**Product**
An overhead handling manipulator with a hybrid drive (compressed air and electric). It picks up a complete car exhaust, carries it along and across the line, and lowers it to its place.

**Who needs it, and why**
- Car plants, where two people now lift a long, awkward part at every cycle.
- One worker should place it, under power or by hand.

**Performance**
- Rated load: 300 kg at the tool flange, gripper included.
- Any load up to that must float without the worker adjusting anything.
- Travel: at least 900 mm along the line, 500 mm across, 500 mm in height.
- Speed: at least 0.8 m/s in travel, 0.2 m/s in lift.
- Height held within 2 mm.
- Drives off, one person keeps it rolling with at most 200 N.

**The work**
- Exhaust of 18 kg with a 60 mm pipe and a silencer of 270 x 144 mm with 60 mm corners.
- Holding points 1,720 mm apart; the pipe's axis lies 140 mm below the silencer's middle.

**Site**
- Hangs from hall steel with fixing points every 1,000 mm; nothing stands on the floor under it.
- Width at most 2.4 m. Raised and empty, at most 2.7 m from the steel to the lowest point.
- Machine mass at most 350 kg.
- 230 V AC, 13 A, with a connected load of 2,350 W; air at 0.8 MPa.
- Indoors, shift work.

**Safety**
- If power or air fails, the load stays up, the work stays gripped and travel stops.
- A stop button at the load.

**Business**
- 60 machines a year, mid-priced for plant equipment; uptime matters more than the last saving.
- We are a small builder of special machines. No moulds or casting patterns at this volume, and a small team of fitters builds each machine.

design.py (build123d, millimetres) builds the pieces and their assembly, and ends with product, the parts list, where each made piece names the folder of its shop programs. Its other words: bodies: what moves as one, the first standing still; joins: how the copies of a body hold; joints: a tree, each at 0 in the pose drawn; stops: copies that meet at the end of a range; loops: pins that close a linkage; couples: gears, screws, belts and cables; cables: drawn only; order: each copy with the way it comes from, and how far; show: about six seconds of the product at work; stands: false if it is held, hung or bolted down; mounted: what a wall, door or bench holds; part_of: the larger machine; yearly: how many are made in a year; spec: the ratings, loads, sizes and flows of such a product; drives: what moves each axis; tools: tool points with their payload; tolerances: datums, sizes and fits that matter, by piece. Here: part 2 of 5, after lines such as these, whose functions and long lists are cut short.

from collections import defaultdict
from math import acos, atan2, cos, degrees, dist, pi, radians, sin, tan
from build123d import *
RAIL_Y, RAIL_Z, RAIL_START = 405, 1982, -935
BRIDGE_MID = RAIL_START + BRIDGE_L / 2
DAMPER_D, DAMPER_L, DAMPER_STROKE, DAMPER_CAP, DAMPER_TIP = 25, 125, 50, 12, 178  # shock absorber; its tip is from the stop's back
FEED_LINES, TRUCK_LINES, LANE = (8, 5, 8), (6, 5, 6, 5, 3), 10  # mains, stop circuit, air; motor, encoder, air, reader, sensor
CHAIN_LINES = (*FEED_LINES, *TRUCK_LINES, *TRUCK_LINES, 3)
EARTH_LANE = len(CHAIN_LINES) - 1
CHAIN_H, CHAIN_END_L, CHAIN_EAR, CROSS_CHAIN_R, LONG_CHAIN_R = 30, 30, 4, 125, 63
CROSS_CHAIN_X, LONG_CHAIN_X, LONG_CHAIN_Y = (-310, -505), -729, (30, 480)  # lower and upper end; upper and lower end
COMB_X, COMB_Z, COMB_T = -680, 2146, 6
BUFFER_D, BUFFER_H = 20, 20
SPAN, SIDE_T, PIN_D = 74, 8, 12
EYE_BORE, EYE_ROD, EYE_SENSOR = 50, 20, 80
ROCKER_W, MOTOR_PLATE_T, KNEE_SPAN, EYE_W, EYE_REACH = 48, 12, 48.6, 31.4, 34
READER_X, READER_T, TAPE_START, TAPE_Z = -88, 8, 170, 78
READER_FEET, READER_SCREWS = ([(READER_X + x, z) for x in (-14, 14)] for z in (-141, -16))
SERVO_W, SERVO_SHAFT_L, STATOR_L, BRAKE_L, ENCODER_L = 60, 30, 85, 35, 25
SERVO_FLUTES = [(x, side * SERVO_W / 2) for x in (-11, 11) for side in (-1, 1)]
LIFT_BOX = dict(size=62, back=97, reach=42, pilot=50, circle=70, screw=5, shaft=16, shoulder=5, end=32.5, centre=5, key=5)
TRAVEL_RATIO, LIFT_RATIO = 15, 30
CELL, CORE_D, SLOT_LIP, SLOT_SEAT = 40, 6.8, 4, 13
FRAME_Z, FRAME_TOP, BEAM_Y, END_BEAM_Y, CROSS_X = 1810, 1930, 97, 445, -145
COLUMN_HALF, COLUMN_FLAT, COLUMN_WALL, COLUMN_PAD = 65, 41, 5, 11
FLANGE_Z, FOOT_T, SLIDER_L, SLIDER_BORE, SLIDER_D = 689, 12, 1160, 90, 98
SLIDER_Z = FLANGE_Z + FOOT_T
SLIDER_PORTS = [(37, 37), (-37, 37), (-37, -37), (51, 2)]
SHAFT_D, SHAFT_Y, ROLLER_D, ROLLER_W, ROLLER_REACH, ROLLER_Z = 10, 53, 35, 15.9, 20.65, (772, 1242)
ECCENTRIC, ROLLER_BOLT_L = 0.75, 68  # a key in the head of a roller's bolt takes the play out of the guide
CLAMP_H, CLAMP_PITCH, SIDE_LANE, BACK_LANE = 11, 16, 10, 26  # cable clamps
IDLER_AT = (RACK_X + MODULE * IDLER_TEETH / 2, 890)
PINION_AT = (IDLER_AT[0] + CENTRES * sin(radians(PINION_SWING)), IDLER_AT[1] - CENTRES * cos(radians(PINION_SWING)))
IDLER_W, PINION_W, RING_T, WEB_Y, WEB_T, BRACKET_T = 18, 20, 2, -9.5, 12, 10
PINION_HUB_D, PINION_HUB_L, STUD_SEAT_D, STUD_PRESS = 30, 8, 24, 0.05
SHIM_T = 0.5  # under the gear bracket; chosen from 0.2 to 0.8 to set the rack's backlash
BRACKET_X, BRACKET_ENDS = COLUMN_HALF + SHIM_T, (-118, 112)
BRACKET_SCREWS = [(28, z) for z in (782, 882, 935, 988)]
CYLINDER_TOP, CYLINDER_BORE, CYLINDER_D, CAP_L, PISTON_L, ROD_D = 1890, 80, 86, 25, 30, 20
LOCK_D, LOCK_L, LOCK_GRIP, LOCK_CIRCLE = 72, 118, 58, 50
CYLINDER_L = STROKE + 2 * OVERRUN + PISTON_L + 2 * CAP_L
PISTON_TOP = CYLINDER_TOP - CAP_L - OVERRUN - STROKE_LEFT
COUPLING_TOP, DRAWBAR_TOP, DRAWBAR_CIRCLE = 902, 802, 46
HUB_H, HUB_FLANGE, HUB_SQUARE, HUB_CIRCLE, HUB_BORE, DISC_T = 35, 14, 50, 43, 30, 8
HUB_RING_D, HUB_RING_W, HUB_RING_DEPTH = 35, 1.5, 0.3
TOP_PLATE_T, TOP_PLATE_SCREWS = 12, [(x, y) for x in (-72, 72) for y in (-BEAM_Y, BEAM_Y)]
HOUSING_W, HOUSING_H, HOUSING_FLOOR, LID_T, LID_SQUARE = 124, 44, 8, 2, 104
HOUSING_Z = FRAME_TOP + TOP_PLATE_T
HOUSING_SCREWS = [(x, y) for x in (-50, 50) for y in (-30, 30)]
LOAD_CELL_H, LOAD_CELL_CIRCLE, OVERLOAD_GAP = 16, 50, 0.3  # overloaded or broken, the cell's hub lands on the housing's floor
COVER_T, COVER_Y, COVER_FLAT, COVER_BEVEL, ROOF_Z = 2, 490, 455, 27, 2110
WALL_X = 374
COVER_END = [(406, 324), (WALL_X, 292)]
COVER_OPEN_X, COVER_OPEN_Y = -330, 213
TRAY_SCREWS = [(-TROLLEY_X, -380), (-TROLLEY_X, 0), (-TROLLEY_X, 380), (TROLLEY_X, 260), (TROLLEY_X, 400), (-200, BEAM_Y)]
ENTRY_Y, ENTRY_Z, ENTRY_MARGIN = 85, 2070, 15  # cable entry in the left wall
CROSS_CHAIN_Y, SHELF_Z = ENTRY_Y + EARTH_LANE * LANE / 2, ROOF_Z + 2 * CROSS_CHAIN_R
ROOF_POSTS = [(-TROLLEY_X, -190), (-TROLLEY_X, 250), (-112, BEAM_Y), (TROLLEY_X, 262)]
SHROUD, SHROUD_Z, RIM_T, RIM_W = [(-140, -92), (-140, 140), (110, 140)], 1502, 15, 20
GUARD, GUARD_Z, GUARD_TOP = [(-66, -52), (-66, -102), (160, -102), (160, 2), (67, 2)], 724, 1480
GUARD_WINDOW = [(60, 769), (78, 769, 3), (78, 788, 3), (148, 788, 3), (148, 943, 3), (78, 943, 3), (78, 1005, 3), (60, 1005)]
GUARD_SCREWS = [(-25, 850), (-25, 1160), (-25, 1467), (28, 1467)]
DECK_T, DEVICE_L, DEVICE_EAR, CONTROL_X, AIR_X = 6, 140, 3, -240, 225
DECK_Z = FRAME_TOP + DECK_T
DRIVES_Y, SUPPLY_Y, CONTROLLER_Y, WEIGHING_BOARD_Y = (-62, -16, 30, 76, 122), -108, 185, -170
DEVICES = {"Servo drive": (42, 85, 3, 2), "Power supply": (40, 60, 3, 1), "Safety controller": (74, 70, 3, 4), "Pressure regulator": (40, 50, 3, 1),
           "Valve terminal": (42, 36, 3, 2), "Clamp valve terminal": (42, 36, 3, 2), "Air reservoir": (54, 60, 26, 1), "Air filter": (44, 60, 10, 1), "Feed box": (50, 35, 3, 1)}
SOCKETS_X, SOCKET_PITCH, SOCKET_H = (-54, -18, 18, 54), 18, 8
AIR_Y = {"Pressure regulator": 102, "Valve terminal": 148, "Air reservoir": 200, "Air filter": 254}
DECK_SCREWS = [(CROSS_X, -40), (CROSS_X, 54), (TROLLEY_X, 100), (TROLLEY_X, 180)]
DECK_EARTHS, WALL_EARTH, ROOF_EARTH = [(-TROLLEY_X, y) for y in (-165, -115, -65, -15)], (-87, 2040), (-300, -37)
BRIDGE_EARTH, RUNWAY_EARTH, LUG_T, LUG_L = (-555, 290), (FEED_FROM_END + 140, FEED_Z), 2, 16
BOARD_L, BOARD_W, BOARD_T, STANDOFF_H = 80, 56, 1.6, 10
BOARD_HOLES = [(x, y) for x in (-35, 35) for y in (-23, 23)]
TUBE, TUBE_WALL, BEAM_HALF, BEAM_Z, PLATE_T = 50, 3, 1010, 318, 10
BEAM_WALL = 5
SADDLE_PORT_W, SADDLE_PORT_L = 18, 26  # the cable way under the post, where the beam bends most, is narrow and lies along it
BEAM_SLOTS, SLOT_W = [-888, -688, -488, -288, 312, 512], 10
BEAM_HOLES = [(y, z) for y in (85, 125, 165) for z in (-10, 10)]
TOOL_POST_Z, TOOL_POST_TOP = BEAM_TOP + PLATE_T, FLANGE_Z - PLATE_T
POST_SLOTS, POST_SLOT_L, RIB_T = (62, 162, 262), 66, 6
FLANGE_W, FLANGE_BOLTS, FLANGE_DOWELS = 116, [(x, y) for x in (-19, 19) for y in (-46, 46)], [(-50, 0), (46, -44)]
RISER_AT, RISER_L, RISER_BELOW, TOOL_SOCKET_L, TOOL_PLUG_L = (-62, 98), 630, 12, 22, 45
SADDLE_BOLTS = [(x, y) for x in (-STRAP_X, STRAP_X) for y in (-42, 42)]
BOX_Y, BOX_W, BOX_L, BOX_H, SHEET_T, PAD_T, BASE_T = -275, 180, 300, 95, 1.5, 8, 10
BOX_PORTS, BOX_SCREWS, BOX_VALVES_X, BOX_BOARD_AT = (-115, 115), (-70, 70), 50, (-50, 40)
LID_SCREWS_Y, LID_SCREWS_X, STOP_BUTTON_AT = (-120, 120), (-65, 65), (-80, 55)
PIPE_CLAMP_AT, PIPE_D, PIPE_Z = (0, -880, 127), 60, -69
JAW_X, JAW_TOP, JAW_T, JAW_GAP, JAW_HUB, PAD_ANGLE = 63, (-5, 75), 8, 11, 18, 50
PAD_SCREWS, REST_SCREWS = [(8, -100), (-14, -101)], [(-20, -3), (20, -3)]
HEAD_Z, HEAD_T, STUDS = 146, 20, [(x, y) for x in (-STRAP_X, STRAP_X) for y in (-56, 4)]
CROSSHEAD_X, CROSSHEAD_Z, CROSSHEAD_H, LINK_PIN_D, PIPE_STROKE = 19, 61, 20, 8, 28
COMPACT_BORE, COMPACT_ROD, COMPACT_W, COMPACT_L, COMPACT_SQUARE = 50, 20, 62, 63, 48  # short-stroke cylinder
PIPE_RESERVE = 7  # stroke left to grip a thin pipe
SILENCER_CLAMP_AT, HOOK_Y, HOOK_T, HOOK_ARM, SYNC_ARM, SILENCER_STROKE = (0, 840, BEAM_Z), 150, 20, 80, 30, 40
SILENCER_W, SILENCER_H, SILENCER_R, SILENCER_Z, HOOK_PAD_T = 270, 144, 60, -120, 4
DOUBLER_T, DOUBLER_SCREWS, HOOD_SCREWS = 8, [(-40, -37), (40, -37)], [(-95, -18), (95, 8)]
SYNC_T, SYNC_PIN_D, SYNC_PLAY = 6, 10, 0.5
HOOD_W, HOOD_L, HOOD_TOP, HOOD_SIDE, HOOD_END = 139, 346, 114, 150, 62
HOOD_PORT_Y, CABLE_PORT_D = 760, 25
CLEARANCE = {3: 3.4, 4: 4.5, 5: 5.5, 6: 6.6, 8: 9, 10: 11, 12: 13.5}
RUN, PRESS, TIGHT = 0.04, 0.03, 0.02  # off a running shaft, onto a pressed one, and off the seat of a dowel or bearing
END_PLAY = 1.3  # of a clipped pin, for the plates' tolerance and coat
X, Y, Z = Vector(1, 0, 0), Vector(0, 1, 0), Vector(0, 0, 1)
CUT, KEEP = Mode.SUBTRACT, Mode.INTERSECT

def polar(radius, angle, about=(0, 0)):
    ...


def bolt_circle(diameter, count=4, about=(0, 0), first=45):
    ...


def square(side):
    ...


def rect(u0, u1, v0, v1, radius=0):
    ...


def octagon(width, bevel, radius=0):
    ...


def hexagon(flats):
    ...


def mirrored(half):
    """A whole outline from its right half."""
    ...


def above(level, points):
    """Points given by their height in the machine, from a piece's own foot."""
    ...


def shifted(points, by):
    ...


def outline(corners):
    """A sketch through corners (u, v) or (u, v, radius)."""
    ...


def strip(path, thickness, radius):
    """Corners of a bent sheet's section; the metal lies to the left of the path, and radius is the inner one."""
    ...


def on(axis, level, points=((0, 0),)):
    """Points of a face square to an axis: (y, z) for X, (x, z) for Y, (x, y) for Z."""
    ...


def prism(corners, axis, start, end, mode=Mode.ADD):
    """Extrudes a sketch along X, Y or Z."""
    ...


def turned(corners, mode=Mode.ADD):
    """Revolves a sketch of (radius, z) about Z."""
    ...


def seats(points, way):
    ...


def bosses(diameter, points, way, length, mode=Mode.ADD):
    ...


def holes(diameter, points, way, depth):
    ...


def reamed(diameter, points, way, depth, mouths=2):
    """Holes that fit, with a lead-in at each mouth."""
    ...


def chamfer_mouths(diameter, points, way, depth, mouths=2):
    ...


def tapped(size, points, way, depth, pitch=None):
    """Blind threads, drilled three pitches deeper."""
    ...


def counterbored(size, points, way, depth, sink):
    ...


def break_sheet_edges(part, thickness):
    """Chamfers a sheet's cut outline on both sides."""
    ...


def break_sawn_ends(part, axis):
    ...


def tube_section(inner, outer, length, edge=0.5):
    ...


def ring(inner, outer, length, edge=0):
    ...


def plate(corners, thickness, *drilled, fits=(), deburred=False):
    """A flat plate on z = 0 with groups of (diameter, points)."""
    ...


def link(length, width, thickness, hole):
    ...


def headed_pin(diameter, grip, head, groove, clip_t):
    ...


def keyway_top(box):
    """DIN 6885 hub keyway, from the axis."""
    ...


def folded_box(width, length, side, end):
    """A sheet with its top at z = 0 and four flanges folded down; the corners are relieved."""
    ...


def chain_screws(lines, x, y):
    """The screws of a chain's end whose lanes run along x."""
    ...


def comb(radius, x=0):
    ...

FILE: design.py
def make_idler_stud():
    """Head, press seat in the bracket's web, collar, and the journal of both bearings."""
    seat, collar = (STUD_SEAT_D + STUD_PRESS) / 2, WEB_T + RING_T
    end = collar + IDLER_W + RING_T - 0.5
    with BuildPart() as part:
        turned([(0, -3), (14.5, -3), (15, -2.5), (15, 0), (seat, 0), (seat, WEB_T - 0.8), (seat - 0.5, WEB_T), (8.5, WEB_T), (8.5, collar),
                (5.995, collar), (5.995, end - 0.5), (5.5, end), (0, end)])
        tapped(6, on(Z, end), -Z, 14)
    return part.part


def make_gear_bracket():
    ix, (px, pz), half = IDLER_AT[0], (PINION_AT[0], PINION_AT[1] - IDLER_AT[1]), LIFT_BOX["size"] / 2 + 2
    face, (low, top) = BRACKET_X + BRACKET_T, BRACKET_ENDS
    with BuildPart() as part:
        prism([(BRACKET_X, low), (face, low), (face, pz - half, 10), (px + half, pz - half, 8), (px + half, 50, 8), (face, 50, 10), (face, top), (BRACKET_X, top)],
              Y, WEB_Y, WEB_Y + WEB_T)
        prism(rect(BRACKET_X, face, low, top), Y, WEB_Y + WEB_T, COLUMN_FLAT)
        reamed(LIFT_BOX["pilot"], [(px, WEB_Y, pz)], Y, WEB_T)
        reamed(STUD_SEAT_D, [(ix, WEB_Y, 0)], Y, WEB_T)
        counterbored(5, on(Y, WEB_Y, bolt_circle(LIFT_BOX["circle"], about=(px, pz))), Y, WEB_T, 5.5)
        holes(CLEARANCE[8], on(X, BRACKET_X, above(IDLER_AT[1], BRACKET_SCREWS)), X, BRACKET_T)
    return part.part


def make_bracket_shim():
    return plate(rect(0, COLUMN_FLAT - 2, *BRACKET_ENDS, 2), SHIM_T, (CLEARANCE[8], above(IDLER_AT[1], BRACKET_SCREWS)))


def make_slider_foot():
    a, (x, y) = FLANGE_W / 2, RISER_AT
    ear = [(x + 18, COLUMN_HALF, 6), (x + 18, y + 18, 12), (x - 18, y + 18, 12), (x - 18, y - 28, 12), (-a, 46, 12)]
    with BuildPart() as part:
        prism([(-a, -COLUMN_HALF, 8), (a + 3, -COLUMN_HALF, 8), (a + 3, COLUMN_HALF, 8), *ear], Z, 0, FOOT_T)
        counterbored(8, on(Z, 0, SLIDER_PORTS + bolt_circle(DRAWBAR_CIRCLE)), Z, FOOT_T, 5)
        holes(10, on(Z, 0, FLANGE_BOLTS), Z, FOOT_T)
        reamed(8 - TIGHT, on(Z, 0, FLANGE_DOWELS), Z, FOOT_T)
        holes(20, on(Z, 0, [RISER_AT]), Z, FOOT_T)  # EN 60423 conduit thread M20 x 1.5
    return part.part


def make_drawbar():
    top = DRAWBAR_TOP - SLIDER_Z
    with BuildPart() as part:
        turned([(0, 0), (29.5, 0), (30, 0.5), (30, 13), (29, 14), (17, 14), (17, 24), (13, 30), (13, top - 1), (12, top), (0, top)])
        holes(8, on(Z, 0, bolt_circle(DRAWBAR_CIRCLE)), Z, 14)
        tapped(16, on(Z, top), -Z, 26, 1.5)
    return part.part


# ---------------------------------------------------------------- weighing head
def make_top_plate():
    return plate(rect(-88, 88, -BEAM_Y - CELL / 2, BEAM_Y + CELL / 2, 6), TOP_PLATE_T, (64, [(0, 0)]), (CLEARANCE[8], TOP_PLATE_SCREWS), (8, HOUSING_SCREWS))


def make_balance_hub():
    with BuildPart() as part:
        prism(octagon(72, 10), Z, 0, HUB_FLANGE)
        bosses(56, on(Z, 0), Z, HUB_H)
        turned(rect((HUB_RING_D - HUB_RING_W) / 2, (HUB_RING_D + HUB_RING_W) / 2, HUB_H - HUB_RING_DEPTH, HUB_H), CUT)
        reamed(HUB_BORE, on(Z, 0), Z, HUB_H)
        counterbored(6, on(Z, HUB_FLANGE, square(HUB_SQUARE)), -Z, HUB_FLANGE, 6)
        tapped(5, on(Z, HUB_H, bolt_circle(HUB_CIRCLE, 6, first=0)), -Z, 10)
    return part.part


STEM_SHOULDER = HOUSING_Z + HOUSING_FLOOR + OVERLOAD_GAP - CYLINDER_TOP - HUB_H
STEM_TOP = STEM_SHOULDER + LOAD_CELL_H + 18


def make_balance_stem():
    r = (HUB_BORE - RUN) / 2
    with BuildPart() as part:
        turned([(0, -8), (r - 0.6, -8), (r, -7.4), (r, 0), (27, 0), (27, DISC_T), (14, DISC_T), (11, DISC_T + 4), (11, STEM_SHOULDER), (8, STEM_SHOULDER),
                (8, STEM_TOP - 1.2), (6.8, STEM_TOP), (0, STEM_TOP)])
        holes(CLEARANCE[5], on(Z, 0, bolt_circle(HUB_CIRCLE, 6, first=0)), Z, DISC_T)
    return part.part


HOUSING_POCKET, CABLE_POCKET, CABLE_POCKET_Z, HOUSING_BEVEL = rect(-38, 38, -38, 38, 12), rect(-54, -20, -14, 14, 7), 10, 8
HOUSING_NOTCH, HOUSING_NOTCH_H = rect(-16, 16, -80, -50, 6.5), 12


def make_balance_housing():
    a = HOUSING_W / 2
    with BuildPart() as part:
        prism(octagon(HOUSING_W, 8), Z, 0, HOUSING_H)
        prism(mirrored([(a - HOUSING_BEVEL, 0), (a + 1, HOUSING_BEVEL + 1), (a + 1, HOUSING_H)]), X, -a, a, KEEP)
        prism(HOUSING_POCKET, Z, HOUSING_FLOOR, HOUSING_H, CUT)
        prism(CABLE_POCKET, Z, CABLE_POCKET_Z, HOUSING_H, CUT)
        holes(24, on(Z, 0), Z, HOUSING_FLOOR)
        holes(4, on(Z, 0, bolt_circle(LOAD_CELL_CIRCLE)), Z, HOUSING_FLOOR)
        counterbored(8, on(Z, HOUSING_H, HOUSING_SCREWS), -Z, HOUSING_H, 10)
        tapped(4, on(Z, HOUSING_H, square(LID_SQUARE)), -Z, 10)
        holes(7, [(-a, 0, HOUSING_FLOOR + LOAD_CELL_H / 2)], X, 12)
        holes(18, [(-a, y, 26) for y in (-44, 44)], X, 5)
        holes(3, [(x, -a, 24) for x in (-12, 24)], Y, 6)
        prism(HOUSING_NOTCH, Z, 0, HOUSING_NOTCH_H, CUT)
    return part.part


def make_balance_lid():
    return plate(octagon(HOUSING_W, 8), LID_T, (CLEARANCE[4], square(LID_SQUARE)))


# ---------------------------------------------------------------- covers
def cover_end(side, start):
    """The line of an end wall in plan, from y = start to the rear."""
    (bulge, _), (recess, _), inner = *COVER_END, COVER_Y - COVER_T
    line = [(bulge if start < -COVER_END[0][1] else recess, start), *((x, -y) for x, y in COVER_END if -y > start), *reversed(COVER_END), (bulge, inner)]
    return [(side * x, y) for x, y in line]


def cover_plan(opening):
    bulge, past = COVER_END[0][0], COVER_Y + 10
    return [(-bulge, -past), (COVER_OPEN_X, -past), *opening, *cover_end(1, COVER_OPEN_Y)[:-1], (bulge, past), (-bulge, past), *cover_end(-1, -past)[-2:0:-1]]


def make_cover_tray(deburred=True):
    top = ROOF_Z - FRAME_Z - COVER_BEVEL - 3
    with BuildPart() as part:
        prism(strip(mirrored([(-COVER_Y, top), (-COVER_Y, COVER_BEVEL - COVER_T), (-COVER_FLAT, -COVER_T)]), COVER_T, 3), X, -450, 450)
        prism(cover_plan([(COVER_OPEN_X, -440, 5), (-172, -98, 5), (-122, -98, 5), (-122, 122, 12), (116, 122, 5), (122, 142, 5)]), Z, -10, top, KEEP)
        holes(CLEARANCE[8], on(Z, 0, TRAY_SCREWS), -Z, COVER_T)
        if deburred:
            break_sheet_edges(part, COVER_T)
    return part.part


def end_wall(side, start):
    inner, top = COVER_Y - COVER_T, ROOF_Z - FRAME_Z - COVER_T - 1
    prism(strip(cover_end(side, start)[::side], COVER_T, 3), Z, 0, top)
    prism(mirrored([(COVER_FLAT - 1.5, 0), (inner, COVER_BEVEL), (inner, top - COVER_BEVEL), (COVER_FLAT - 1.5, top)]), X, -450, 450, KEEP)
    for y in (-RAIL_Y, RAIL_Y):
        if y > start:
            prism(rect(y - 50, y + 50, RAIL_Z - FRAME_Z - 24, top + 20, 5), X, -450, 450, CUT)


def entry_notch(grow=0):
    """Open at the top, so that the cover comes down and the cables stay."""
    margin, top = ENTRY_MARGIN + grow, ROOF_Z - COVER_T
    front, back = ENTRY_Y - margin, ENTRY_Y + EARTH_LANE * LANE + margin
    return above(FRAME_Z, [(front, top), (front, ENTRY_Z - margin, 12), (back, ENTRY_Z - margin, 12), (back, top)])


def make_left_wall(deburred=True):
    with BuildPart() as part:
        end_wall(-1, COVER_T - COVER_Y)
        prism(entry_notch(), X, -450, 0, CUT)
        holes(CLEARANCE[4], on(X, -WALL_X, above(FRAME_Z, [WALL_EARTH])), X, COVER_T)
        if deburred:
            break_sheet_edges(part, COVER_T)
    return part.part


def make_right_wall(deburred=True):
    with BuildPart() as part:
        end_wall(1, COVER_OPEN_Y)
        if deburred:
            break_sheet_edges(part, COVER_T)
    return part.part


def make_cover_roof(deburred=True):
    with BuildPart() as part:
        prism(strip(mirrored([(COVER_Y, -COVER_BEVEL), (COVER_FLAT, 0)]), COVER_T, 3), X, -450, 450)
        prism(cover_plan([(COVER_OPEN_X, -400, 5), (-175, -141, 5), (51, 108, 5), (172, 118, 5), (WALL_X, 180)]), Z, -50, 10, KEEP)
        holes(CLEARANCE[8], on(Z, 0, ROOF_POSTS), -Z, COVER_T)
        holes(CLEARANCE[4], on(Z, 0, [ROOF_EARTH] + chain_screws(CHAIN_LINES, CROSS_CHAIN_X[0], CROSS_CHAIN_Y)), -Z, COVER_T)
        if deburred:
            break_sheet_edges(part, COVER_T)
    return part.part


def make_shroud(deburred=True):
    with BuildPart() as part:
        prism(strip(SHROUD[::-1], COVER_T, 3), Z, 0, FRAME_Z - COVER_T - SHROUD_Z)
        if deburred:
            break_sheet_edges(part, COVER_T)
    return part.part


def make_shroud_rim():
    (left, front), (_, back), (right, _) = shifted(SHROUD, (-4, 4))
    return plate([(right + 4, back), (left, back, 6), (left, front - 4), (left + RIM_W, front - 4), (left + RIM_W, back - RIM_W, 8), (right + 4, back - RIM_W)], RIM_T)


def make_column_guard(deburred=True):
    with BuildPart() as part:
        prism(strip(GUARD, COVER_T, 3), Z, 0, GUARD_TOP - GUARD_Z)
        prism(above(GUARD_Z, GUARD_WINDOW), Y, -1, 3, CUT)
        holes(CLEARANCE[6], on(Y, GUARD[1][1], above(GUARD_Z, GUARD_SCREWS)), Y, COVER_T)
        if deburred:
            break_sheet_edges(part, COVER_T)
    return part.part


def guard_end(inside):
    """A flat end on the guard's walls, with its edge along slider or column."""
    (left, start), (_, front), (right, _), (_, rear), _ = GUARD
    return plate([(left, start), (left, front, 5), (right, front, 5), (right, rear, 5), *inside], COVER_T)


def make_guard_floor():  # clears the slider with its rack, and a lift buffer
    return guard_end([(64, 2), (64, -38), (50, -38), (50, -56), (12, -56), (12, -62), (-12, -62), (-12, -56), (-24, -56), (-24, -72), (-43, -72), (-63, -52)])


def make_guard_lid():
    return guard_end([(67, 2), (67, -42), (42, -67), (-42, -67), (-57, -52)])


ROOF_POST_H = ROOF_Z - COVER_T - DECK_Z


def make_roof_post():
    with BuildPart() as part:
        prism(hexagon(17), Z, 0, ROOF_POST_H)
        tapped(8, on(Z, 0), Z, 17)
        tapped(8, on(Z, ROOF_POST_H), -Z, 17)
    return part.part


def ear_holes(x, y):
    return [(x + side * (DEVICE_L / 2 + 7), y) for side in (-1, 1)]


CONTROL_HOLES = [p for y in (*DRIVES_Y, SUPPLY_Y, CONTROLLER_Y) for p in ear_holes(CONTROL_X, y)]
AIR_HOLES = [p for y in AIR_Y.values() for p in ear_holes(AIR_X, y)]


def make_control_deck(deburred=True):
    corners = [(-360, -205), (-130, -205), (-130, 77), (-96, 77), (-96, 117), (-130, 117), (-130, 224), (-320, 224), (-320, 266), (-360, 266)]
    return plate([(x, y, 6) for x, y in corners], DECK_T, (CLEARANCE[8], ROOF_POSTS[:3] + DECK_SCREWS[:2]), (4, CONTROL_HOLES + DECK_EARTHS),
                 (3, shifted(BOARD_HOLES, (CONTROL_X, WEIGHING_BOARD_Y))), deburred=deburred)


def make_air_deck():
    return plate(rect(135, 360, 77, 280, 6), DECK_T, (CLEARANCE[8], ROOF_POSTS[3:] + DECK_SCREWS[2:]), (4, AIR_HOLES))


def board():
    return plate(rect(-BOARD_L / 2, BOARD_L / 2, -BOARD_W / 2, BOARD_W / 2), BOARD_T, (3.2, BOARD_HOLES))


def make_weighing_board():
    return board()


def make_valve_board():
    return board()


# ---------------------------------------------------------------- gripper frame
def square_tube(wall, axis, start, end):
    a = TUBE / 2
    prism(rect(-a, a, -a, a, wall + 1), axis, start, end)
    prism(rect(wall - a, a - wall, wall - a, a - wall, 1), axis, start, end, CUT)


POST_WINDOWS = [rect(-SLOT_W / 2, SLOT_W / 2, z - POST_SLOT_L / 2, z + POST_SLOT_L / 2, SLOT_W / 2) for z in POST_SLOTS]
BEAM_WINDOWS = [rect(y - 50, y + 50, -SLOT_W / 2, SLOT_W / 2, SLOT_W / 2) for y in BEAM_SLOTS]
SADDLE_PORT = rect(-SADDLE_PORT_W / 2, SADDLE_PORT_W / 2, -SADDLE_PORT_L / 2, SADDLE_PORT_L / 2, SADDLE_PORT_W / 2)


def make_tool_post():
    with BuildPart() as part:
        square_tube(TUBE_WALL, Z, 0, TOOL_POST_TOP - TOOL_POST_Z)
        for window in POST_WINDOWS:
            prism(window, X, -TUBE / 2, TUBE / 2, CUT)
    return part.part


def make_tool_flange():
    a = FLANGE_W / 2
    return plate(rect(-a, a, -a, a, 5), PLATE_T, (CLEARANCE[10], FLANGE_BOLTS), (8.2, FLANGE_DOWELS))


def make_post_rib():
    return plate([(0, 6), (6, 0), (28, 0), (28, 5), (4, 46), (0, 46)], RIB_T)


def make_saddle_plate():
    return plate(rect(-45, 45, -55, 55, 5), PLATE_T, (CLEARANCE[10], SADDLE_BOLTS), (CABLE_PORT_D + 7, [(0, 0)]))


def make_saddle_strap():
    return plate(rect(-45, 45, -55, 55, 5), PLATE_T, (10, SADDLE_BOLTS))


def make_gripper_beam():
    with BuildPart() as part:
        square_tube(BEAM_WALL, Y, -BEAM_HALF, BEAM_HALF)
        for window in BEAM_WINDOWS:
            prism(window, X, -TUBE / 2, TUBE / 2, CUT)
        holes(7, on(X, -TUBE / 2, BEAM_HOLES), X, TUBE)
        chamfer_mouths(7, on(X, -TUBE / 2, BEAM_HOLES), X, TUBE)
        holes(18, [(-TUBE / 2, SILENCER_CLAMP_AT[1] + side * HOOK_Y, 0) for side in (-1, 1)], X, TUBE)
        prism(SADDLE_PORT, Z, TUBE / 2 - BEAM_WALL, TUBE / 2, CUT)
        holes(CABLE_PORT_D, [(0, y, TUBE / 2) for y in (HOOD_PORT_Y, *(BOX_Y + port for port in BOX_PORTS))], -Z, BEAM_WALL)  # cable ways
        break_sawn_ends(part, Axis.Y)
    return part.part


def make_beam_cap():
    return plate(rect(-24, 24, -24, 24, 3), TUBE_WALL)


def make_box_pad(deburred=True):
    return plate(rect(-19, 19, -235, BOX_L / 2, 3), PAD_T, (CABLE_PORT_D, [(0, y) for y in BOX_PORTS]), (6, [(0, y) for y in BOX_SCREWS]), deburred=deburred)


BOX_VALVE_HOLES = [(x, y) for y, x in ear_holes(0, BOX_VALVES_X)]
BOX_BOARD_HOLES = shifted([(x, y) for y, x in BOARD_HOLES], BOX_BOARD_AT)


def make_box_base():
    a, b = BOX_W / 2 - SHEET_T, BOX_L / 2 - SHEET_T
    with BuildPart() as part:
        prism(rect(-a, a - 1, 1 - b, b, 4), Z, 0, BASE_T)
        holes(CABLE_PORT_D, [(0, y, 0) for y in BOX_PORTS], Z, BASE_T)
        holes(CLEARANCE[6], [(0, y, 0) for y in BOX_SCREWS], Z, BASE_T)
        holes(4, on(Z, 0, BOX_VALVE_HOLES), Z, BASE_T)
        holes(3, on(Z, 0, BOX_BOARD_HOLES), Z, BASE_T)
        tapped(4, [(-a, y, BASE_T / 2) for y in LID_SCREWS_Y], X, 10)
        tapped(4, [(x, b, BASE_T / 2) for x in LID_SCREWS_X], -Y, 10)
    return part.part


def make_valve_box(deburred=True):
    with BuildPart() as part:
        folded_box(BOX_W, BOX_L, BOX_H, BOX_H)
        holes(CLEARANCE[4], [(-BOX_W / 2, y, BASE_T / 2 - BOX_H) for y in LID_SCREWS_Y], X, SHEET_T)
        holes(CLEARANCE[4], [(x, BOX_L / 2, BASE_T / 2 - BOX_H) for x in LID_SCREWS_X], -Y, SHEET_T)
        holes(22.5, on(X, -BOX_W / 2, above(BOX_H, [STOP_BUTTON_AT])), X, SHEET_T)  # IEC 60947 button hole
        if deburred:
            break_sheet_edges(part, SHEET_T)
    return part.part


# ---------------------------------------------------------------- pipe clamp
def make_clamp_head():
    return plate(rect(-47, 47, -70, 52, 4), HEAD_T, (10, STUDS), (6, square(COMPACT_SQUARE)))


def make_clamp_strap():
    return plate(rect(-45, 45, -69, 17, 5), PLATE_T, (CLEARANCE[10], STUDS))


def make_clamp_cheek():
    with BuildPart() as part:
        prism(mirrored([(JAW_X + 14, -13, 9), (40, 88, 30), (43, HEAD_Z)]), Z, 0, SIDE_T)
        with BuildSketch():
            with Locations((0, 20), (0, 62), (0, 102)):
                SlotOverall(26, 15, rotation=90)
            with Locations((-36, 26), (36, 26)):
                Circle(7)
        extrude(amount=SIDE_T, mode=CUT)
        holes(CLEARANCE[6], on(Z, 0, [(-JAW_X, 0), (JAW_X, 0), *REST_SCREWS]), Z, SIDE_T)
    return part.part


def make_pipe_jaw():
    x, z = JAW_TOP
    return plate([(x - 11, z + 11, 10), (-16, 0, 40), (-10, -30, 30), (-10, -80, 12), (-30, -100, 4), (-30, -112, 4), (20, -112, 10), (18, 0, 60), (x + 11, z + 11, 10)],
                 JAW_T, (JAW_HUB, [(0, 0)]), (LINK_PIN_D, [JAW_TOP]), (CLEARANCE[5], PAD_SCREWS), fits=[JAW_HUB, LINK_PIN_D])


def make_jaw_pad():
    touch = polar(PIPE_D / 2, -PAD_ANGLE, (-JAW_X, PIPE_Z))
    return plate([(*polar(-7, 90 - PAD_ANGLE, touch), 2), (-28, -110, 3), (16, -110, 6), (16, -70, 3), (*polar(34, 90 - PAD_ANGLE, touch), 3)],
                 JAW_GAP, (CLEARANCE[5], PAD_SCREWS))


def make_jaw_bush():
    return ring(PIN_D, JAW_HUB + PRESS, SPAN - 0.4, 0.5)


JAW_LINK = [(CROSSHEAD_X, CROSSHEAD_Z), (JAW_X + JAW_TOP[0], JAW_TOP[1])]


def make_clamp_link():
    return link(dist(*JAW_LINK), 17, 10, LINK_PIN_D)


CROSSHEAD_OUTLINE = rect(-CROSSHEAD_X - 9, CROSSHEAD_X + 9, -JAW_GAP / 2 - JAW_T, JAW_GAP / 2 + JAW_T, 2)
CROSSHEAD_SLOTS = [rect(side * 7, side * 40, -JAW_GAP / 2, JAW_GAP / 2, 4.5) for side in (-1, 1)]


def make_crosshead():
    b, c = JAW_GAP / 2 + JAW_T, CROSSHEAD_H / 2
    with BuildPart() as part:
        prism(CROSSHEAD_OUTLINE, Z, -c, c)
        for slot in CROSSHEAD_SLOTS:
            prism(slot, Z, -c, c, CUT)
        holes(CLEARANCE[10], on(Z, -c), Z, CROSSHEAD_H)
        reamed(LINK_PIN_D, [(side * CROSSHEAD_X, -b, 0) for side in (-1, 1)], Y, 2 * b)
    return part.part


LINK_GRIP = JAW_GAP + 2 * JAW_T + END_PLAY


def make_link_pin():
    return headed_pin(LINK_PIN_D, LINK_GRIP, 12, 7, 0.9)


def make_pipe_rest():
    apex = PIPE_Z + PIPE_D / 2 / cos(radians(30))
    toe = apex - 26 * tan(radians(30))
    with BuildPart() as part:
        prism([(0, apex, 12), *mirrored([(26, toe, 2), (30, toe, 2), (30, 6, 2)])], Y, -SPAN / 2, SPAN / 2)
        for side in (-1, 1):
            tapped(6, on(Y, side * SPAN / 2, REST_SCREWS), Y * -side, 14)
    return part.part


# ---------------------------------------------------------------- silencer clamp
HOOK_SEAT = polar(SILENCER_R + HOOK_PAD_T, -45, (SILENCER_W / 2 - SILENCER_R - HOOK_Y, SILENCER_Z - SILENCER_H / 2 + SILENCER_R))


def make_silencer_jaw():
    heel, tip = polar(25, 45, HOOK_SEAT), polar(-17, 45, HOOK_SEAT)
    return plate([(12, HOOK_ARM + 12, 11), (heel[0], HOOK_ARM + 12, 11), (*heel, 8), (*tip, 2), (tip[0], -200, 2), (12, -200, 6)], HOOK_T,
                 (CLEARANCE[6], [(0, 0), (0, HOOK_ARM)]), (LINK_PIN_D, [(0, -SYNC_ARM), (0, SYNC_ARM)]), fits=[LINK_PIN_D])


def make_hook_pad():
    return plate(rect(-15, 20, -HOOK_T / 2, HOOK_T / 2, 2), HOOK_PAD_T)


def make_beam_doubler(deburred=True):
    return plate(rect(-HOOK_Y - 18, HOOK_Y + 18, -45, 18, 4), DOUBLER_T, (16, [(-HOOK_Y, 0), (HOOK_Y, 0)]), (CLEARANCE[6], DOUBLER_SCREWS), (6, HOOD_SCREWS),
                 fits=[16], deburred=deburred)


def make_flanged_bush():
    a, r, flange = PIN_D / 2, (16 + PRESS) / 2, (SPAN - TUBE) / 2 - DOUBLER_T - 1
    with BuildPart() as part:
        turned([(a, -flange), (11, -flange), (11, 0), (r, 0), (r, DOUBLER_T - 0.8), (r - 0.4, DOUBLER_T), (a + 0.4, DOUBLER_T), (a, DOUBLER_T - 0.4)])
    return part.part


SYNC_LINK = [(-HOOK_Y, SYNC_ARM), (HOOK_Y, -SYNC_ARM)]


def make_cross_link():
    return link(dist(*SYNC_LINK), 20, SYNC_T, SYNC_PIN_D)


def make_cross_link_pin():  # pressed into its jaw up to the shoulder
    shank, neck, head = (LINK_PIN_D + PRESS) / 2, (SYNC_PIN_D - RUN) / 2, -SYNC_T - 2 * SYNC_PLAY
    with BuildPart() as part:
        turned([(0, head - 2), (7, head - 2), (7.5, head - 1.5), (7.5, head), (neck, head), (neck, 0), (shank, 0), (shank, HOOK_T - 3), (shank - 0.5, HOOK_T - 2), (0, HOOK_T - 2)])
    return part.part


def make_silencer_rest():
    with BuildPart() as part:
        prism(rect(-70, 70, SILENCER_Z + SILENCER_H / 2, -TUBE / 2, 3), X, -TUBE / 2, TUBE / 2)
        for side in (-1, 1):
            tapped(6, on(X, side * TUBE / 2, DOUBLER_SCREWS), X * -side, 14)
    return part.part


def make_clamp_hood(deburred=True):
    with BuildPart() as part:
        folded_box(HOOD_W, HOOD_L, HOOD_SIDE, HOOD_END)
        holes(CLEARANCE[6], on(X, -HOOD_W / 2, above(HOOD_TOP, HOOD_SCREWS)), X, HOOD_W)
        if deburred:
            break_sheet_edges(part, SHEET_T)
    return part.part


# ---------------------------------------------------------------- standard parts
def make_cap_screw(size, length):
    head, key = {3: (5.5, 2.5), 4: (7, 3), 5: (8.5, 4), 6: (10, 5), 8: (13, 6), 10: (16, 8)}[size]
    with BuildPart() as part:
        turned([(0, -length), (size / 2, -length), (size / 2, 0), (head / 2, 0), (head / 2, size), (0, size)])
        prism(hexagon(key), Z, 0.45 * size, size, CUT)
    return part.part


def make_button_screw(size, length):
    head, high, key = {4: (7.6, 2.2, 2.5), 6: (10.5, 3.3, 4), 8: (14, 4.4, 5)}[size]
    with BuildPart() as part:
        turned([(0, -length), (size / 2, -length), (size / 2, 0), (head / 2, 0), (head / 2, 0.15 * high), (0.38 * head, 0.6 * high), (0.22 * head + 0.1, high), (0, high)])
        prism(hexagon(key), Z, 0.3 * high, high, CUT)
    return part.part


def make_hex_bolt():
    with BuildPart() as part:
        prism(hexagon(16), Z, 0, 6.4)
        bosses(10, on(Z, 0), -Z, 80)
    return part.part


def make_nut(size, flats, high):
    return plate(hexagon(flats), high, (size, [(0, 0)]))


def make_rod(diameter, start, end):
    with BuildPart() as part:
        bosses(diameter, on(Z, start), Z, end - start)
    return part.part


def make_clip(groove, outside, thickness):
    with BuildPart() as part:
        turned(rect(groove / 2, outside / 2, 0, thickness))
        prism(rect(0, outside, -0.4 * groove, 0.4 * groove), Z, 0, thickness, CUT)
    return part.part


def make_slot_nut():
    with BuildPart() as part:
        prism(mirrored([(5.5, -10), (9.5, -6), (9.5, -SLOT_LIP), (4.05, -SLOT_LIP), (4.05, -1)]), X, -11, 11)
        holes(8, on(Z, 0), -Z, 12)
    return part.part


def make_standoff(size, flats, length, stud):
    with BuildPart() as part:
        prism(hexagon(flats), Z, 0, length)
        bosses(size, on(Z, 0), -Z, stud)
        holes(size, on(Z, length), -Z, 0.8 * length)
    return part.part


def make_buffer():
    with BuildPart() as part:
        turned([(0, -10), (2.5, -10), (2.5, 0), (BUFFER_D / 2, 0), (BUFFER_D / 2 - 1, BUFFER_H, 2), (0, BUFFER_H)])
    return part.part


def make_grommet(grip):
    r = CABLE_PORT_D / 2
    with BuildPart() as part:
        turned([(r - 1.3, 1.5), (r + 2, 1.5), (r + 2, 0), (r, 0), (r, -grip), (r + 0.6, -grip), (r - 0.4, -grip - 2), (r - 1.3, -grip - 2)])
    return part.part


def make_slot_grommet(width, length, grip):
    def slot(grow):
        return rect(-width / 2 - grow, width / 2 + grow, -length / 2 - grow, length / 2 + grow, width / 2 + grow)

    with BuildPart() as part:
        for grow, start, end in ((2, -1.5, 0), (0, 0, grip), (0.6, grip, grip + 1.5)):
            prism(slot(grow), X, start, end)
        prism(slot(-1.5), X, -1.5, grip + 1.5, CUT)
    return part.part

def make_cable_grip():
    with BuildPart() as part:
        for radius, start, end in ((7.6, -2, 0), (7, 0, COMB_T), (10, COMB_T, COMB_T + 6)):
            prism(comb(radius), Z, start, end)
        for k, diameter in enumerate(2 * TRUCK_LINES):
            holes(diameter, [(k * LANE, 0, -2)], Z, COMB_T + 8)
    return part.part


def make_cable_entry():
    with BuildPart() as part:
        for grow, start, end in ((4, -3, 0), (0, 0, COVER_T), (4, COVER_T, COVER_T + 8)):
            prism(entry_notch(grow), X, start, end)
        for k, diameter in enumerate(CHAIN_LINES):
            holes(diameter, [(-3, ENTRY_Y + k * LANE, ENTRY_Z - FRAME_Z)], X, COVER_T + 11)
    return part.part


def make_chain_end(lines):
    """The end link of an energy chain along x, which grips each line."""
    a, b = CHAIN_END_L / 2, len(lines) * LANE / 2
    with BuildPart() as part:
        prism(mirrored([(b + 13, 0), (b + 13, CHAIN_EAR), (b + 2, CHAIN_EAR), (b + 2, CHAIN_H, 2)]), X, -a, a)
        holes(CLEARANCE[4], on(Z, 0, chain_screws(lines, 0, 0)), Z, CHAIN_EAR)
        for k, diameter in enumerate(lines):
            holes(diameter, [(-a, (k + 0.5) * LANE - b, CHAIN_H / 2)], X, CHAIN_END_L)
    return part.part


def make_tool_socket():
    with BuildPart() as part:
        turned([(0, -12), (12.5, -12), (13, -11.5), (13, 0), (16, 0), (16, TOOL_SOCKET_L), (0, TOOL_SOCKET_L)])
        holes(20, on(Z, TOOL_SOCKET_L), -Z, RISER_BELOW + 2)
    return part.part


def make_tool_plug():
    with BuildPart() as part:
        turned([(0, -TOOL_PLUG_L), (10, -TOOL_PLUG_L), (13, -32), (13, -18), (16, -18), (16, 0), (0, 0)])
        holes(26, on(Z, 0), -Z, 14)
    return part.part


def make_shock_absorber():
    with BuildPart() as part:
        bosses(DAMPER_D, on(Z, 0), -Z, DAMPER_L)
        holes(8.06, on(Z, 0), -Z, DAMPER_STROKE + 25)
    return part.part


def make_absorber_rod():
    with BuildPart() as part:
        turned([(0, -24), (4, -24), (4, DAMPER_STROKE), (11, DAMPER_STROKE), (11, DAMPER_STROKE + DAMPER_CAP, 1), (0, DAMPER_STROKE + DAMPER_CAP)])
    return part.part


def make_cable_clamp():
    with BuildPart() as part:
        prism([(-14, 0), (14, 0), (14, CLAMP_H, 3), (-14, CLAMP_H, 3)], X, -7, 7)
        holes(6, [(-7, side * CLAMP_PITCH / 2, CLAMP_H / 2) for side in (-1, 1)], X, 14)
        holes(CLEARANCE[4], on(Z, 0), Z, CLAMP_H)
    return part.part


def make_earth_lug():
    with BuildPart() as part:
        prism(rect(-4.5, 9, -4.5, 4.5, 4.4), Z, 0, LUG_T)
        prism(rect(-2.5, 2.5, 0, 2 * LUG_T, 1.5), X, 7, LUG_L)
        holes(4.3, on(Z, 0), Z, LUG_T)
    return part.part


def make_track_roller():
    with BuildPart() as part:
        turned(rect(6, ROLLER_D / 2, -ROLLER_W / 2, ROLLER_W / 2))
        Torus(ROLLER_REACH, SHAFT_D / 2 + 0.02, mode=CUT)
    return part.part


def make_roller_bolt():
    with BuildPart() as part:
        turned([(0, -ROLLER_BOLT_L), (5, -ROLLER_BOLT_L), (5, 0), (8.5, 0), (8.5, 5, 1.5), (0, 5)])
        bosses(11.99, [(ECCENTRIC, 0, 0)], -Z, ROLLER_W - 0.3)
        prism(hexagon(5), Z, 1, 5, CUT)
    return part.part


# ---------------------------------------------------------------- motors and gearboxes
def make_servo_stator():
    """Flange at z = 0, shaft toward +z, power plug on +x."""
    with BuildPart() as part:
        prism(octagon(SERVO_W, 3), Z, -8, 0)
        prism(octagon(SERVO_W, 12, 2), Z, -STATOR_L, -8)
        holes(11, on(Z, -8, bolt_circle(70)), -Z, STATOR_L)
        holes(3, on(Z, -8, SERVO_FLUTES), -Z, STATOR_L)
        bosses(49.96, on(Z, 0), Z, 3)
        prism(rect(-11, 11, -STATOR_L + 2, -STATOR_L + 32, 3), X, SERVO_W / 2, SERVO_W / 2 + 12)
        holes(CLEARANCE[5], on(Z, 0, bolt_circle(70)), -Z, 8)
        holes(14.06, on(Z, 3), -Z, STATOR_L + 3)
        holes(33, on(Z, -12), -Z, STATOR_L - 22)
    return part.part


def servo_can(start, length):
    prism(octagon(SERVO_W, 12, 2), Z, -start - length, -start)
    holes(11, on(Z, -start, bolt_circle(70)), -Z, length)
    holes(3, on(Z, -start, SERVO_FLUTES), -Z, length)


def make_servo_brake():
    with BuildPart() as part:
        servo_can(STATOR_L, BRAKE_L)
        holes(15, on(Z, -STATOR_L), -Z, BRAKE_L)
        holes(42, on(Z, -STATOR_L - 5), -Z, 5)
    return part.part


def make_servo_encoder():
    start = STATOR_L + BRAKE_L
    with BuildPart() as part:
        servo_can(start, ENCODER_L)
        holes(15, on(Z, -start), -Z, 12)
        bosses(10, [(SERVO_W / 2, 0, -start - ENCODER_L / 2)], X, 12)
    return part.part


def make_servo_rotor():
    with BuildPart() as part:
        bosses(14, on(Z, SERVO_SHAFT_L), -Z, SERVO_SHAFT_L + STATOR_L + BRAKE_L + 10)
        bosses(32, on(Z, -12.2), -Z, STATOR_L - 22.4)
        bosses(40, on(Z, -STATOR_L - 5.5), -Z, 4)
        prism(rect(0, 9, -2.49, 2.49), Z, 7, SERVO_SHAFT_L - 3)
    return part.part


def output_shaft(box, play, mode):
    """Journal and planet carrier."""
    bosses(box["shaft"] + 5 + play, on(Z, box["shoulder"]), -Z, box["shoulder"] + box["back"] - 15, mode)
    bosses(0.6 * box["size"] + 10 * play, on(Z, -24 + play), -Z, 30 + 2 * play, mode)


def bevel_wheel(apex, way):
    with Locations(*seats([apex + way * 8], way)):
        Cone(7.85, 14.85, 7, align=(Align.CENTER, Align.CENTER, Align.MIN))


def make_gearbox(box):
    """Right-angle planetary gearbox: output flange at z = 0, motor flange toward +x."""
    a, back, reach = box["size"] / 2, box["back"], box["reach"]
    with BuildPart() as part:
        prism(octagon(box["size"], 4), Z, -16, 0)
        prism(octagon(box["size"] - 2, 12, 3), Z, a - back, -16)
        prism([(-a, a - back), (-a, -back - a / 3, 3), (-a / 3, -back - a, 3), (reach, -back - a), (reach, a - back)], Y, -a, a)
        bosses(box["pilot"] - RUN, on(Z, 0), Z, 3)
        output_shaft(box, 0.06, CUT)
        holes(24.06, [(reach, 0, -back)], -X, reach)
        holes(32.2, [(19.95, 0, -back)], X, 6.1)
        prism(rect(-16, 16, -16, 16), Z, -back - 16, 16 - back, CUT)
        holes(50, [(reach, 0, -back)], -X, 3.5)
        holes(box["screw"], on(Z, 0, bolt_circle(box["circle"])), -Z, 15.5)
        holes(5, on(X, reach, bolt_circle(70, about=(0, -back))), -X, 12)
    return part.part


def make_gearbox_output(box):
    key = box["key"] / 2 - 0.01
    with BuildPart() as part:
        output_shaft(box, 0, Mode.ADD)
        bevel_wheel(Z * -box["back"], Z)
        bosses(box["shaft"], on(Z, 0), Z, box["end"])
        prism(rect(0, keyway_top(box) - 0.3, -key, key), Z, box["shoulder"] + 2, box["end"] - 2)
        holes(box["centre"], on(Z, box["end"]), -Z, 16)
    return part.part


def make_gearbox_input(box):
    reach, back = box["reach"], box["back"]
    with BuildPart() as part:
        bevel_wheel(Z * -back, X)
        bosses(24, [(15, 0, -back)], X, reach - 19)
        bosses(32, [(20, 0, -back)], X, 6)
        holes(14, [(reach, 0, -back)], -X, SERVO_SHAFT_L + 1)
        prism(rect(-2.5, 2.5, -back, 9.3 - back), X, reach - SERVO_SHAFT_L - 1, reach, CUT)
    return part.part


# ---------------------------------------------------------------- air cylinders
ROD_END = COUPLING_TOP - 20 - PISTON_TOP
AIR_PORT, AIR_INLET, PILOT_ANGLE = polar(51, -50), polar(34, -50), -65  # the feed elbow and both hoses stand in the slider's duct


def make_balance_cylinder():
    with BuildPart() as part:
        bosses(CYLINDER_D, on(Z, 0), -Z, CYLINDER_L)
        bosses(12, on(Z, CAP_L / 2 - CYLINDER_L), Vector(*AIR_PORT), 51)
        bosses(13, on(Z, 4 - CYLINDER_L, [AIR_PORT]), Z, 28)
        holes(CYLINDER_BORE, on(Z, -CAP_L), -Z, CYLINDER_L - 2 * CAP_L)
        holes(ROD_D + 0.06, on(Z, -CYLINDER_L), Z, CAP_L)
        holes(6, on(Z, 0, square(HUB_SQUARE)), -Z, 16)
        holes(5, on(Z, -CYLINDER_L, bolt_circle(LOCK_CIRCLE)), Z, 15)
        holes(6, on(Z, CAP_L / 2 - CYLINDER_L, [AIR_PORT, AIR_INLET]), Z, 20)
        holes(6, on(Z, CAP_L / 2 - CYLINDER_L, [AIR_INLET]), Vector(*AIR_PORT), dist(AIR_PORT, AIR_INLET))
        holes(8, on(Z, -CAP_L / 2), -X, CYLINDER_D)  # the room over the piston is vented
        holes(10, on(Z, 5 - CAP_L / 2), -Z, CAP_L)
    return part.part


def make_rod_lock():
    with BuildPart() as part:
        turned(tube_section(ROD_D + 0.2, LOCK_D, LOCK_L, 1))
        counterbored(5, on(Z, 0, bolt_circle(LOCK_CIRCLE)), Z, LOCK_L, LOCK_L - LOCK_GRIP)
    return part.part


def make_balance_piston():
    """From the piston's top: two seal grooves either side of the wear band, the rod and its M16 x 1.5 end."""
    r, end = CYLINDER_BORE / 2 - 0.04, ROD_END
    grooves = [p for z in (-4, -22) for p in ((r, z), (r - 1, z), (r - 1, z - 4), (r, z - 4))]
    with BuildPart() as part:
        turned([(0, 0), (r, 0), *grooves, (r, -PISTON_L), (ROD_D / 2, -PISTON_L), (ROD_D / 2, end + 34), (8, end + 34), (8, end), (0, end)])
    return part.part


def make_rod_coupling():
    length = COUPLING_TOP - DRAWBAR_TOP
    with BuildPart() as part:
        turned([(0, -22), (8, -22), (8, 0), (17, 0), (17, 9), (14, 9), (14, 24), (17, 24), (17, length - 22), (13, length - 18), (13, length - 12), (0, length - 12)])
        prism(hexagon(32), Z, 11, 23)
        prism(hexagon(32), Z, length - 14, length)
        holes(16, on(Z, length), -Z, 24)
    return part.part


def make_eye_cylinder(body):
    """Round cylinder along +x from its rear eye, with elbow ports and a sensor on +z."""
    (start, room), top = body["room"], EYE_BORE / 2 + 10
    with BuildPart() as part:
        prism([(-11, -11, 11), (20, -11), (20, 11), (-11, 11, 11)], Z, -EYE_W / 2, EYE_W / 2)
        bosses(EYE_BORE + 6, on(X, 20), X, body["length"])
        bosses(10, [(x, 0, 0) for x in body["ports"]], Z, top)
        prism(rect(EYE_SENSOR - 10, EYE_SENSOR + 10, -5, 5), Z, EYE_BORE / 2 + 2, top)
        holes(PIN_D, on(Z, -EYE_W / 2), Z, EYE_W)
        holes(EYE_BORE, on(X, start), X, room)
        holes(EYE_ROD + 0.06, on(X, start + room), X, body["length"])
        if len(body["ports"]) == 1:
            holes(4, on(X, start + 6), Y, EYE_BORE)  # the spring's room is vented
    return part.part


def make_eye_piston(body, reach):
    start, length = body["piston"]
    with BuildPart() as part:
        bosses(EYE_BORE - 0.08, on(X, start), X, length)
        bosses(EYE_ROD, on(X, start), X, reach - EYE_REACH - start)
        bosses(16, on(X, reach - EYE_REACH), X, 15)
    return part.part


def make_compact_cylinder():
    with BuildPart() as part:
        prism(octagon(COMPACT_W, 4, 2), Z, -COMPACT_L, 0)
        holes(COMPACT_BORE, on(Z, -6), -Z, PIPE_RESERVE + 12 + PIPE_STROKE)
        holes(COMPACT_ROD + 0.06, on(Z, -COMPACT_L), Z, COMPACT_L / 2)
        holes(CLEARANCE[6], on(Z, 0, square(COMPACT_SQUARE)), -Z, COMPACT_L)
        bosses(10, [(-COMPACT_W / 2, 0, z) for z in (-12, 10 - COMPACT_L)], -X, 8)
    return part.part


def make_compact_piston():
    r, rod = COMPACT_BORE / 2 - RUN, COMPACT_ROD / 2
    top, shoulder = -6 - PIPE_RESERVE, CROSSHEAD_Z + CROSSHEAD_H / 2 - HEAD_Z
    with BuildPart() as part:
        turned([(0, top), (r, top), (r, top - 12), (rod, top - 12), (rod, shoulder), (0, shoulder)])
        holes(10, on(Z, shoulder), Z, 15)
    return part.part


# ---------------------------------------------------------------- sensors and controls
def make_load_cell():
    with BuildPart() as part:
        turned([(8.05, OVERLOAD_GAP), (18, OVERLOAD_GAP), (18, 4), (20, 4), (20, 0), (30, 0), (30, LOAD_CELL_H - 3),
                (14, LOAD_CELL_H - 3), (14, LOAD_CELL_H), (8.05, LOAD_CELL_H)])
        holes(CLEARANCE[4], on(Z, 0, bolt_circle(LOAD_CELL_CIRCLE)), Z, LOAD_CELL_H)
        bosses(8, [(-28, 0, LOAD_CELL_H / 2)], -X, 8)
    return part.part


def make_code_reader():
    with BuildPart() as part:
        prism([(READER_X + x, z, r) for x, z, r in ((-24, -26, 4), (24, -26, 4), (24, 60, 20), (0, 88, 14), (-44, 88, 14), (-44, 10, 10))], Y, 0, 36)
        holes(14, [(READER_X - 20, 0, TAPE_Z - 2)], Y, 2)
        bosses(12, [(READER_X, 36, 30)], Y, 10)
        holes(6, on(Y, 0, READER_SCREWS), Y, 13)
    return part.part


def sockets(rows):
    return [(x, (row - (rows - 1) / 2) * SOCKET_PITCH) for row in range(rows) for x in SOCKETS_X]


def make_device(name):
    """A control or air unit with two mounting ears and keyed sockets on top."""
    width, height, radius, rows = DEVICES[name]
    with BuildPart() as part:
        prism([(-width / 2, 0), (width / 2, 0), (width / 2, height, radius), (-width / 2, height, radius)], X, -DEVICE_L / 2, DEVICE_L / 2)
        prism(rect(-DEVICE_L / 2 - 13, DEVICE_L / 2 + 13, -10, 10, 3), Z, 0, DEVICE_EAR)
        holes(CLEARANCE[4], on(Z, 0, ear_holes(0, 0)), Z, DEVICE_EAR)
        for place in sockets(rows):
            prism(shifted([(-9, -6), (9, -6), (9, 3), (6, 6), (-9, 6)], place), Z, height - 2, height + SOCKET_H)
    return part.part


def make_stop_button():
    with BuildPart() as part:
        turned([(0, -42), (11, -42), (11, 0), (15, 0), (15, 8), (9, 8), (9, 16), (20, 16), (20, 27, 6), (0, 27)])
    return part.part


def make_code_tape(length):
    return plate(rect(0, length, -8, 8), 0.3)


def make_exhaust():
    """The workpiece: front pipe, catalyst, middle pipe, ribbed silencer and tail pipe, from the pipe clamp's axis."""
    zero = Vector(PIPE_CLAMP_AT) + Z * PIPE_Z
    middle = Vector(SILENCER_CLAMP_AT) + Z * SILENCER_Z - zero
    way = [(0, -183, 0), (0, 90, 0), (-12, 170, 6), (-6, 368, 22), (45, 415, 16), (152, 850, 19), (268, 892, 22), (176, 1267, 49), (176, 1535, 68), (160, 1640, 125)]
    with BuildPart() as part:
        with BuildLine() as path:
            FilletPolyline(*way, radius=55)
        with BuildSketch(Plane(origin=way[0], z_dir=Y)):
            Circle(PIPE_D / 2)
        sweep(path=path.line)
        holes(PIPE_D - 3, [way[0]], Y, 260)
        along = Vector(way[5]) - Vector(way[4])
        catalyst = Plane(origin=way[4], x_dir=along, z_dir=along.cross(Z))
        shell = [(36, 0), (36, 35), (46, 35), (46, 33), (62, 33), (100, 72, 20), (135, 72), (140, 75), (145, 72), (270, 72), (275, 75), (280, 72),
                 (365, 72, 20), (398, 33), (406, 33), (406, 35), (412, 35), (412, 0)]
        revolve(catalyst * outline(shell), axis=Axis(catalyst.origin, catalyst.x_dir))
        bosses(36, [catalyst.origin + catalyst.x_dir * 125], Vector(0.5, -0.55, 0.67), 80)
        seam = [(52, 39), (97, 81, 24), (368, 81, 24), (404, 39)]
        extrude(Plane(catalyst.origin, catalyst.x_dir, catalyst.y_dir) * outline(seam + [(u, -v, *r) for u, v, *r in reversed(seam)]), amount=1.5, both=True)
        for start, end, grow in [(-380, 372, 0), (-386, -380, 4), (372, 378, 4), (378, 386, -14), *((x, x + 14, 2.5) for x in (-300, -240, -180, -120))]:
            a, b = SILENCER_W / 2 + grow, SILENCER_H / 2 + grow
            prism(rect(middle.Y - a, middle.Y + a, middle.Z - b, middle.Z + b, SILENCER_R + grow), X, start, end)
        a, b = SILENCER_W / 2 + 2.5, SILENCER_H / 2 + 2.5
        flank = Plane.YZ * outline([(-a, -b, SILENCER_R + 2.5), (66 - a, -b), (66 - a, b), (-a, b, SILENCER_R + 2.5)])
        for x, lean in ((84, -20), (112, -20), (232, 25), (272, 25), (312, 25)):  # slanted beads either side of the inlet
            add(Pos(middle + X * x) * (extrude(flank, amount=60, both=True, mode=Mode.PRIVATE) & Box(12, 300, 130, rotation=(0, lean, 0), mode=Mode.PRIVATE)))
        inlet = (Vector(way[-2]) - Vector(way[-1])).normalized()
        with Locations(*seats([Vector(way[-1]) + inlet * 30], inlet)):
            Cone(58, PIPE_D / 2 + 3, 46, align=(Align.CENTER, Align.CENTER, Align.MIN))
        bosses(PIPE_D, [middle + (378, -50, -5)], X, 110)
        holes(PIPE_D - 3, [middle + (380, -50, -5)], X, 110)
    return part.part


# ---------------------------------------------------------------- where each copy stands, in the order of assembly
PLACES, BODIES = defaultdict(list), defaultdict(list, runway=[])
JOINS, JOINTS, LOOPS, COUPLES, DRIVES = [], [], [], [], []


def frame(origin, x_dir, z_dir):
    return Location(Plane(origin=origin, x_dir=x_dir, z_dir=z_dir))


def facing(point, y, angle=0):
    """A seat at (x, z) that looks toward -y, turned by angle."""
    return frame((point[0], y, point[1]), (cos(radians(angle)), 0, sin(radians(angle))), -Y)


def air_force(pressure, bore, rod=0):
    return round(pressure * pi / 4 * (bore ** 2 - rod ** 2))


def cylinder_drive(joint, unit, force, speed):
    DRIVES.append({"joint": joint, "by": unit, "rated": force, "peak": force, "speed": speed, "brake": True})


def turned_about(y, angle):
    """The right half of the track is the left one, turned about its middle."""
    return Pos(BRIDGE_MID, y, 0) * Rot(0, 0, angle) * Pos(-BRIDGE_MID, -y, 0)


def join(how, firsts, seconds):
    """Joins copies pair by pair, or all of the first to a single second."""
    JOINS.extend([a, b, how] for a, b in zip(firsts, seconds * len(firsts)))


class Stage:
    """A run of assembly steps on one body, with places given in the stage's own frame."""

    def __init__(self, body, at=Location(), steps=None):
        self.body, self.at, self.steps = body, at, [] if steps is None else steps

    def point(self, p):
        return [round(c, 3) for c in (self.at * Pos(Vector(p))).position]

    def way(self, v):
        return [round(c, 5) + 0 for c in (self.at * Pos(Vector(v).normalized())).position - self.at.position]

    def add(self, piece, places, body=None):
        names = []
        for place in places if isinstance(places, list) else [places]:
            PLACES[piece].append(self.at * place)
            names.append(f"{piece}-{len(PLACES[piece])}")
        BODIES[body or self.body] += names
        return names

    def step(self, names, way=None, travel=0):
        self.steps.append({"put": names} if way is None else {"put": names, "from": self.way(way), "travel": travel})
        return names

    def put(self, piece, places, way=None, travel=40, body=None):
        return self.step(self.add(piece, places, body), way, travel)

    def fasten(self, piece, points, way, travel=40, body=None):
        return self.put(piece, seats(points, way), way, travel, body)

    def slot_nuts(self, points, face, along, travel):
        return self.put("Slot nut", [frame(p, along, face) for p in points], along, travel)

    def clips(self, piece, points, face, way, body=None):
        return self.put(piece, [frame(p, -way, face) for p in points], way, 16, body)

    def take(self, name, other, way=None, travel=0):
        self.steps.append({"group": name, "steps": other.steps})
        self.step(["@" + name], way, travel)

    def joint(self, name, kind, parent, point, axis, limits=None, moves=None, **words):
        JOINTS.append({"name": name, "type": kind, "on": parent, "moves": moves or name, "at": self.point(point), "axis": self.way(axis),
                       **({"range": limits} if limits else {}), **words})

    def loop(self, first, second, point, axis):
        LOOPS.append({"between": [first, second], "at": self.point(point), "axis": self.way(axis)})


def fit_gearmotor(stage, kind, box, at, plug_side, name, output, turn=0):
    """Gearbox and servo; gives the output shaft, and the motor's fixed and moving part."""
    unit, rotor = Stage(stage.body, stage.at * at, stage.steps), f"{name} rotor"
    shaft, intake = unit.add(f"{kind} gearbox output", Rot(0, 0, turn), output), unit.add(f"{kind} gearbox input", Pos(), rotor)
    unit.step(unit.add(f"{kind} gearbox", Pos()) + shaft + intake, -Z, 70)
    flange = frame((box["reach"], 0, -box["back"]), Y * plug_side, -X)
    motor = unit.add("Servo stator", flange) + unit.add("Servo rotor", frame(flange.position, Z, -X), rotor)
    unit.step(motor + unit.add("Servo brake", flange) + unit.add("Servo encoder", flange), X, SERVO_SHAFT_L + 10)
    unit.fasten("Cap screw M5x16", on(X, box["reach"] + 8, bolt_circle(70, about=(0, -box["back"]))), X, 160)
    unit.joint(rotor, "hinge", stage.body, flange.position, X)
    COUPLES.append({"follows": rotor, "drive": output, "ratio": LIFT_RATIO if box is LIFT_BOX else TRAVEL_RATIO, "between": intake + shaft, "unit": True})
    return shaft, motor
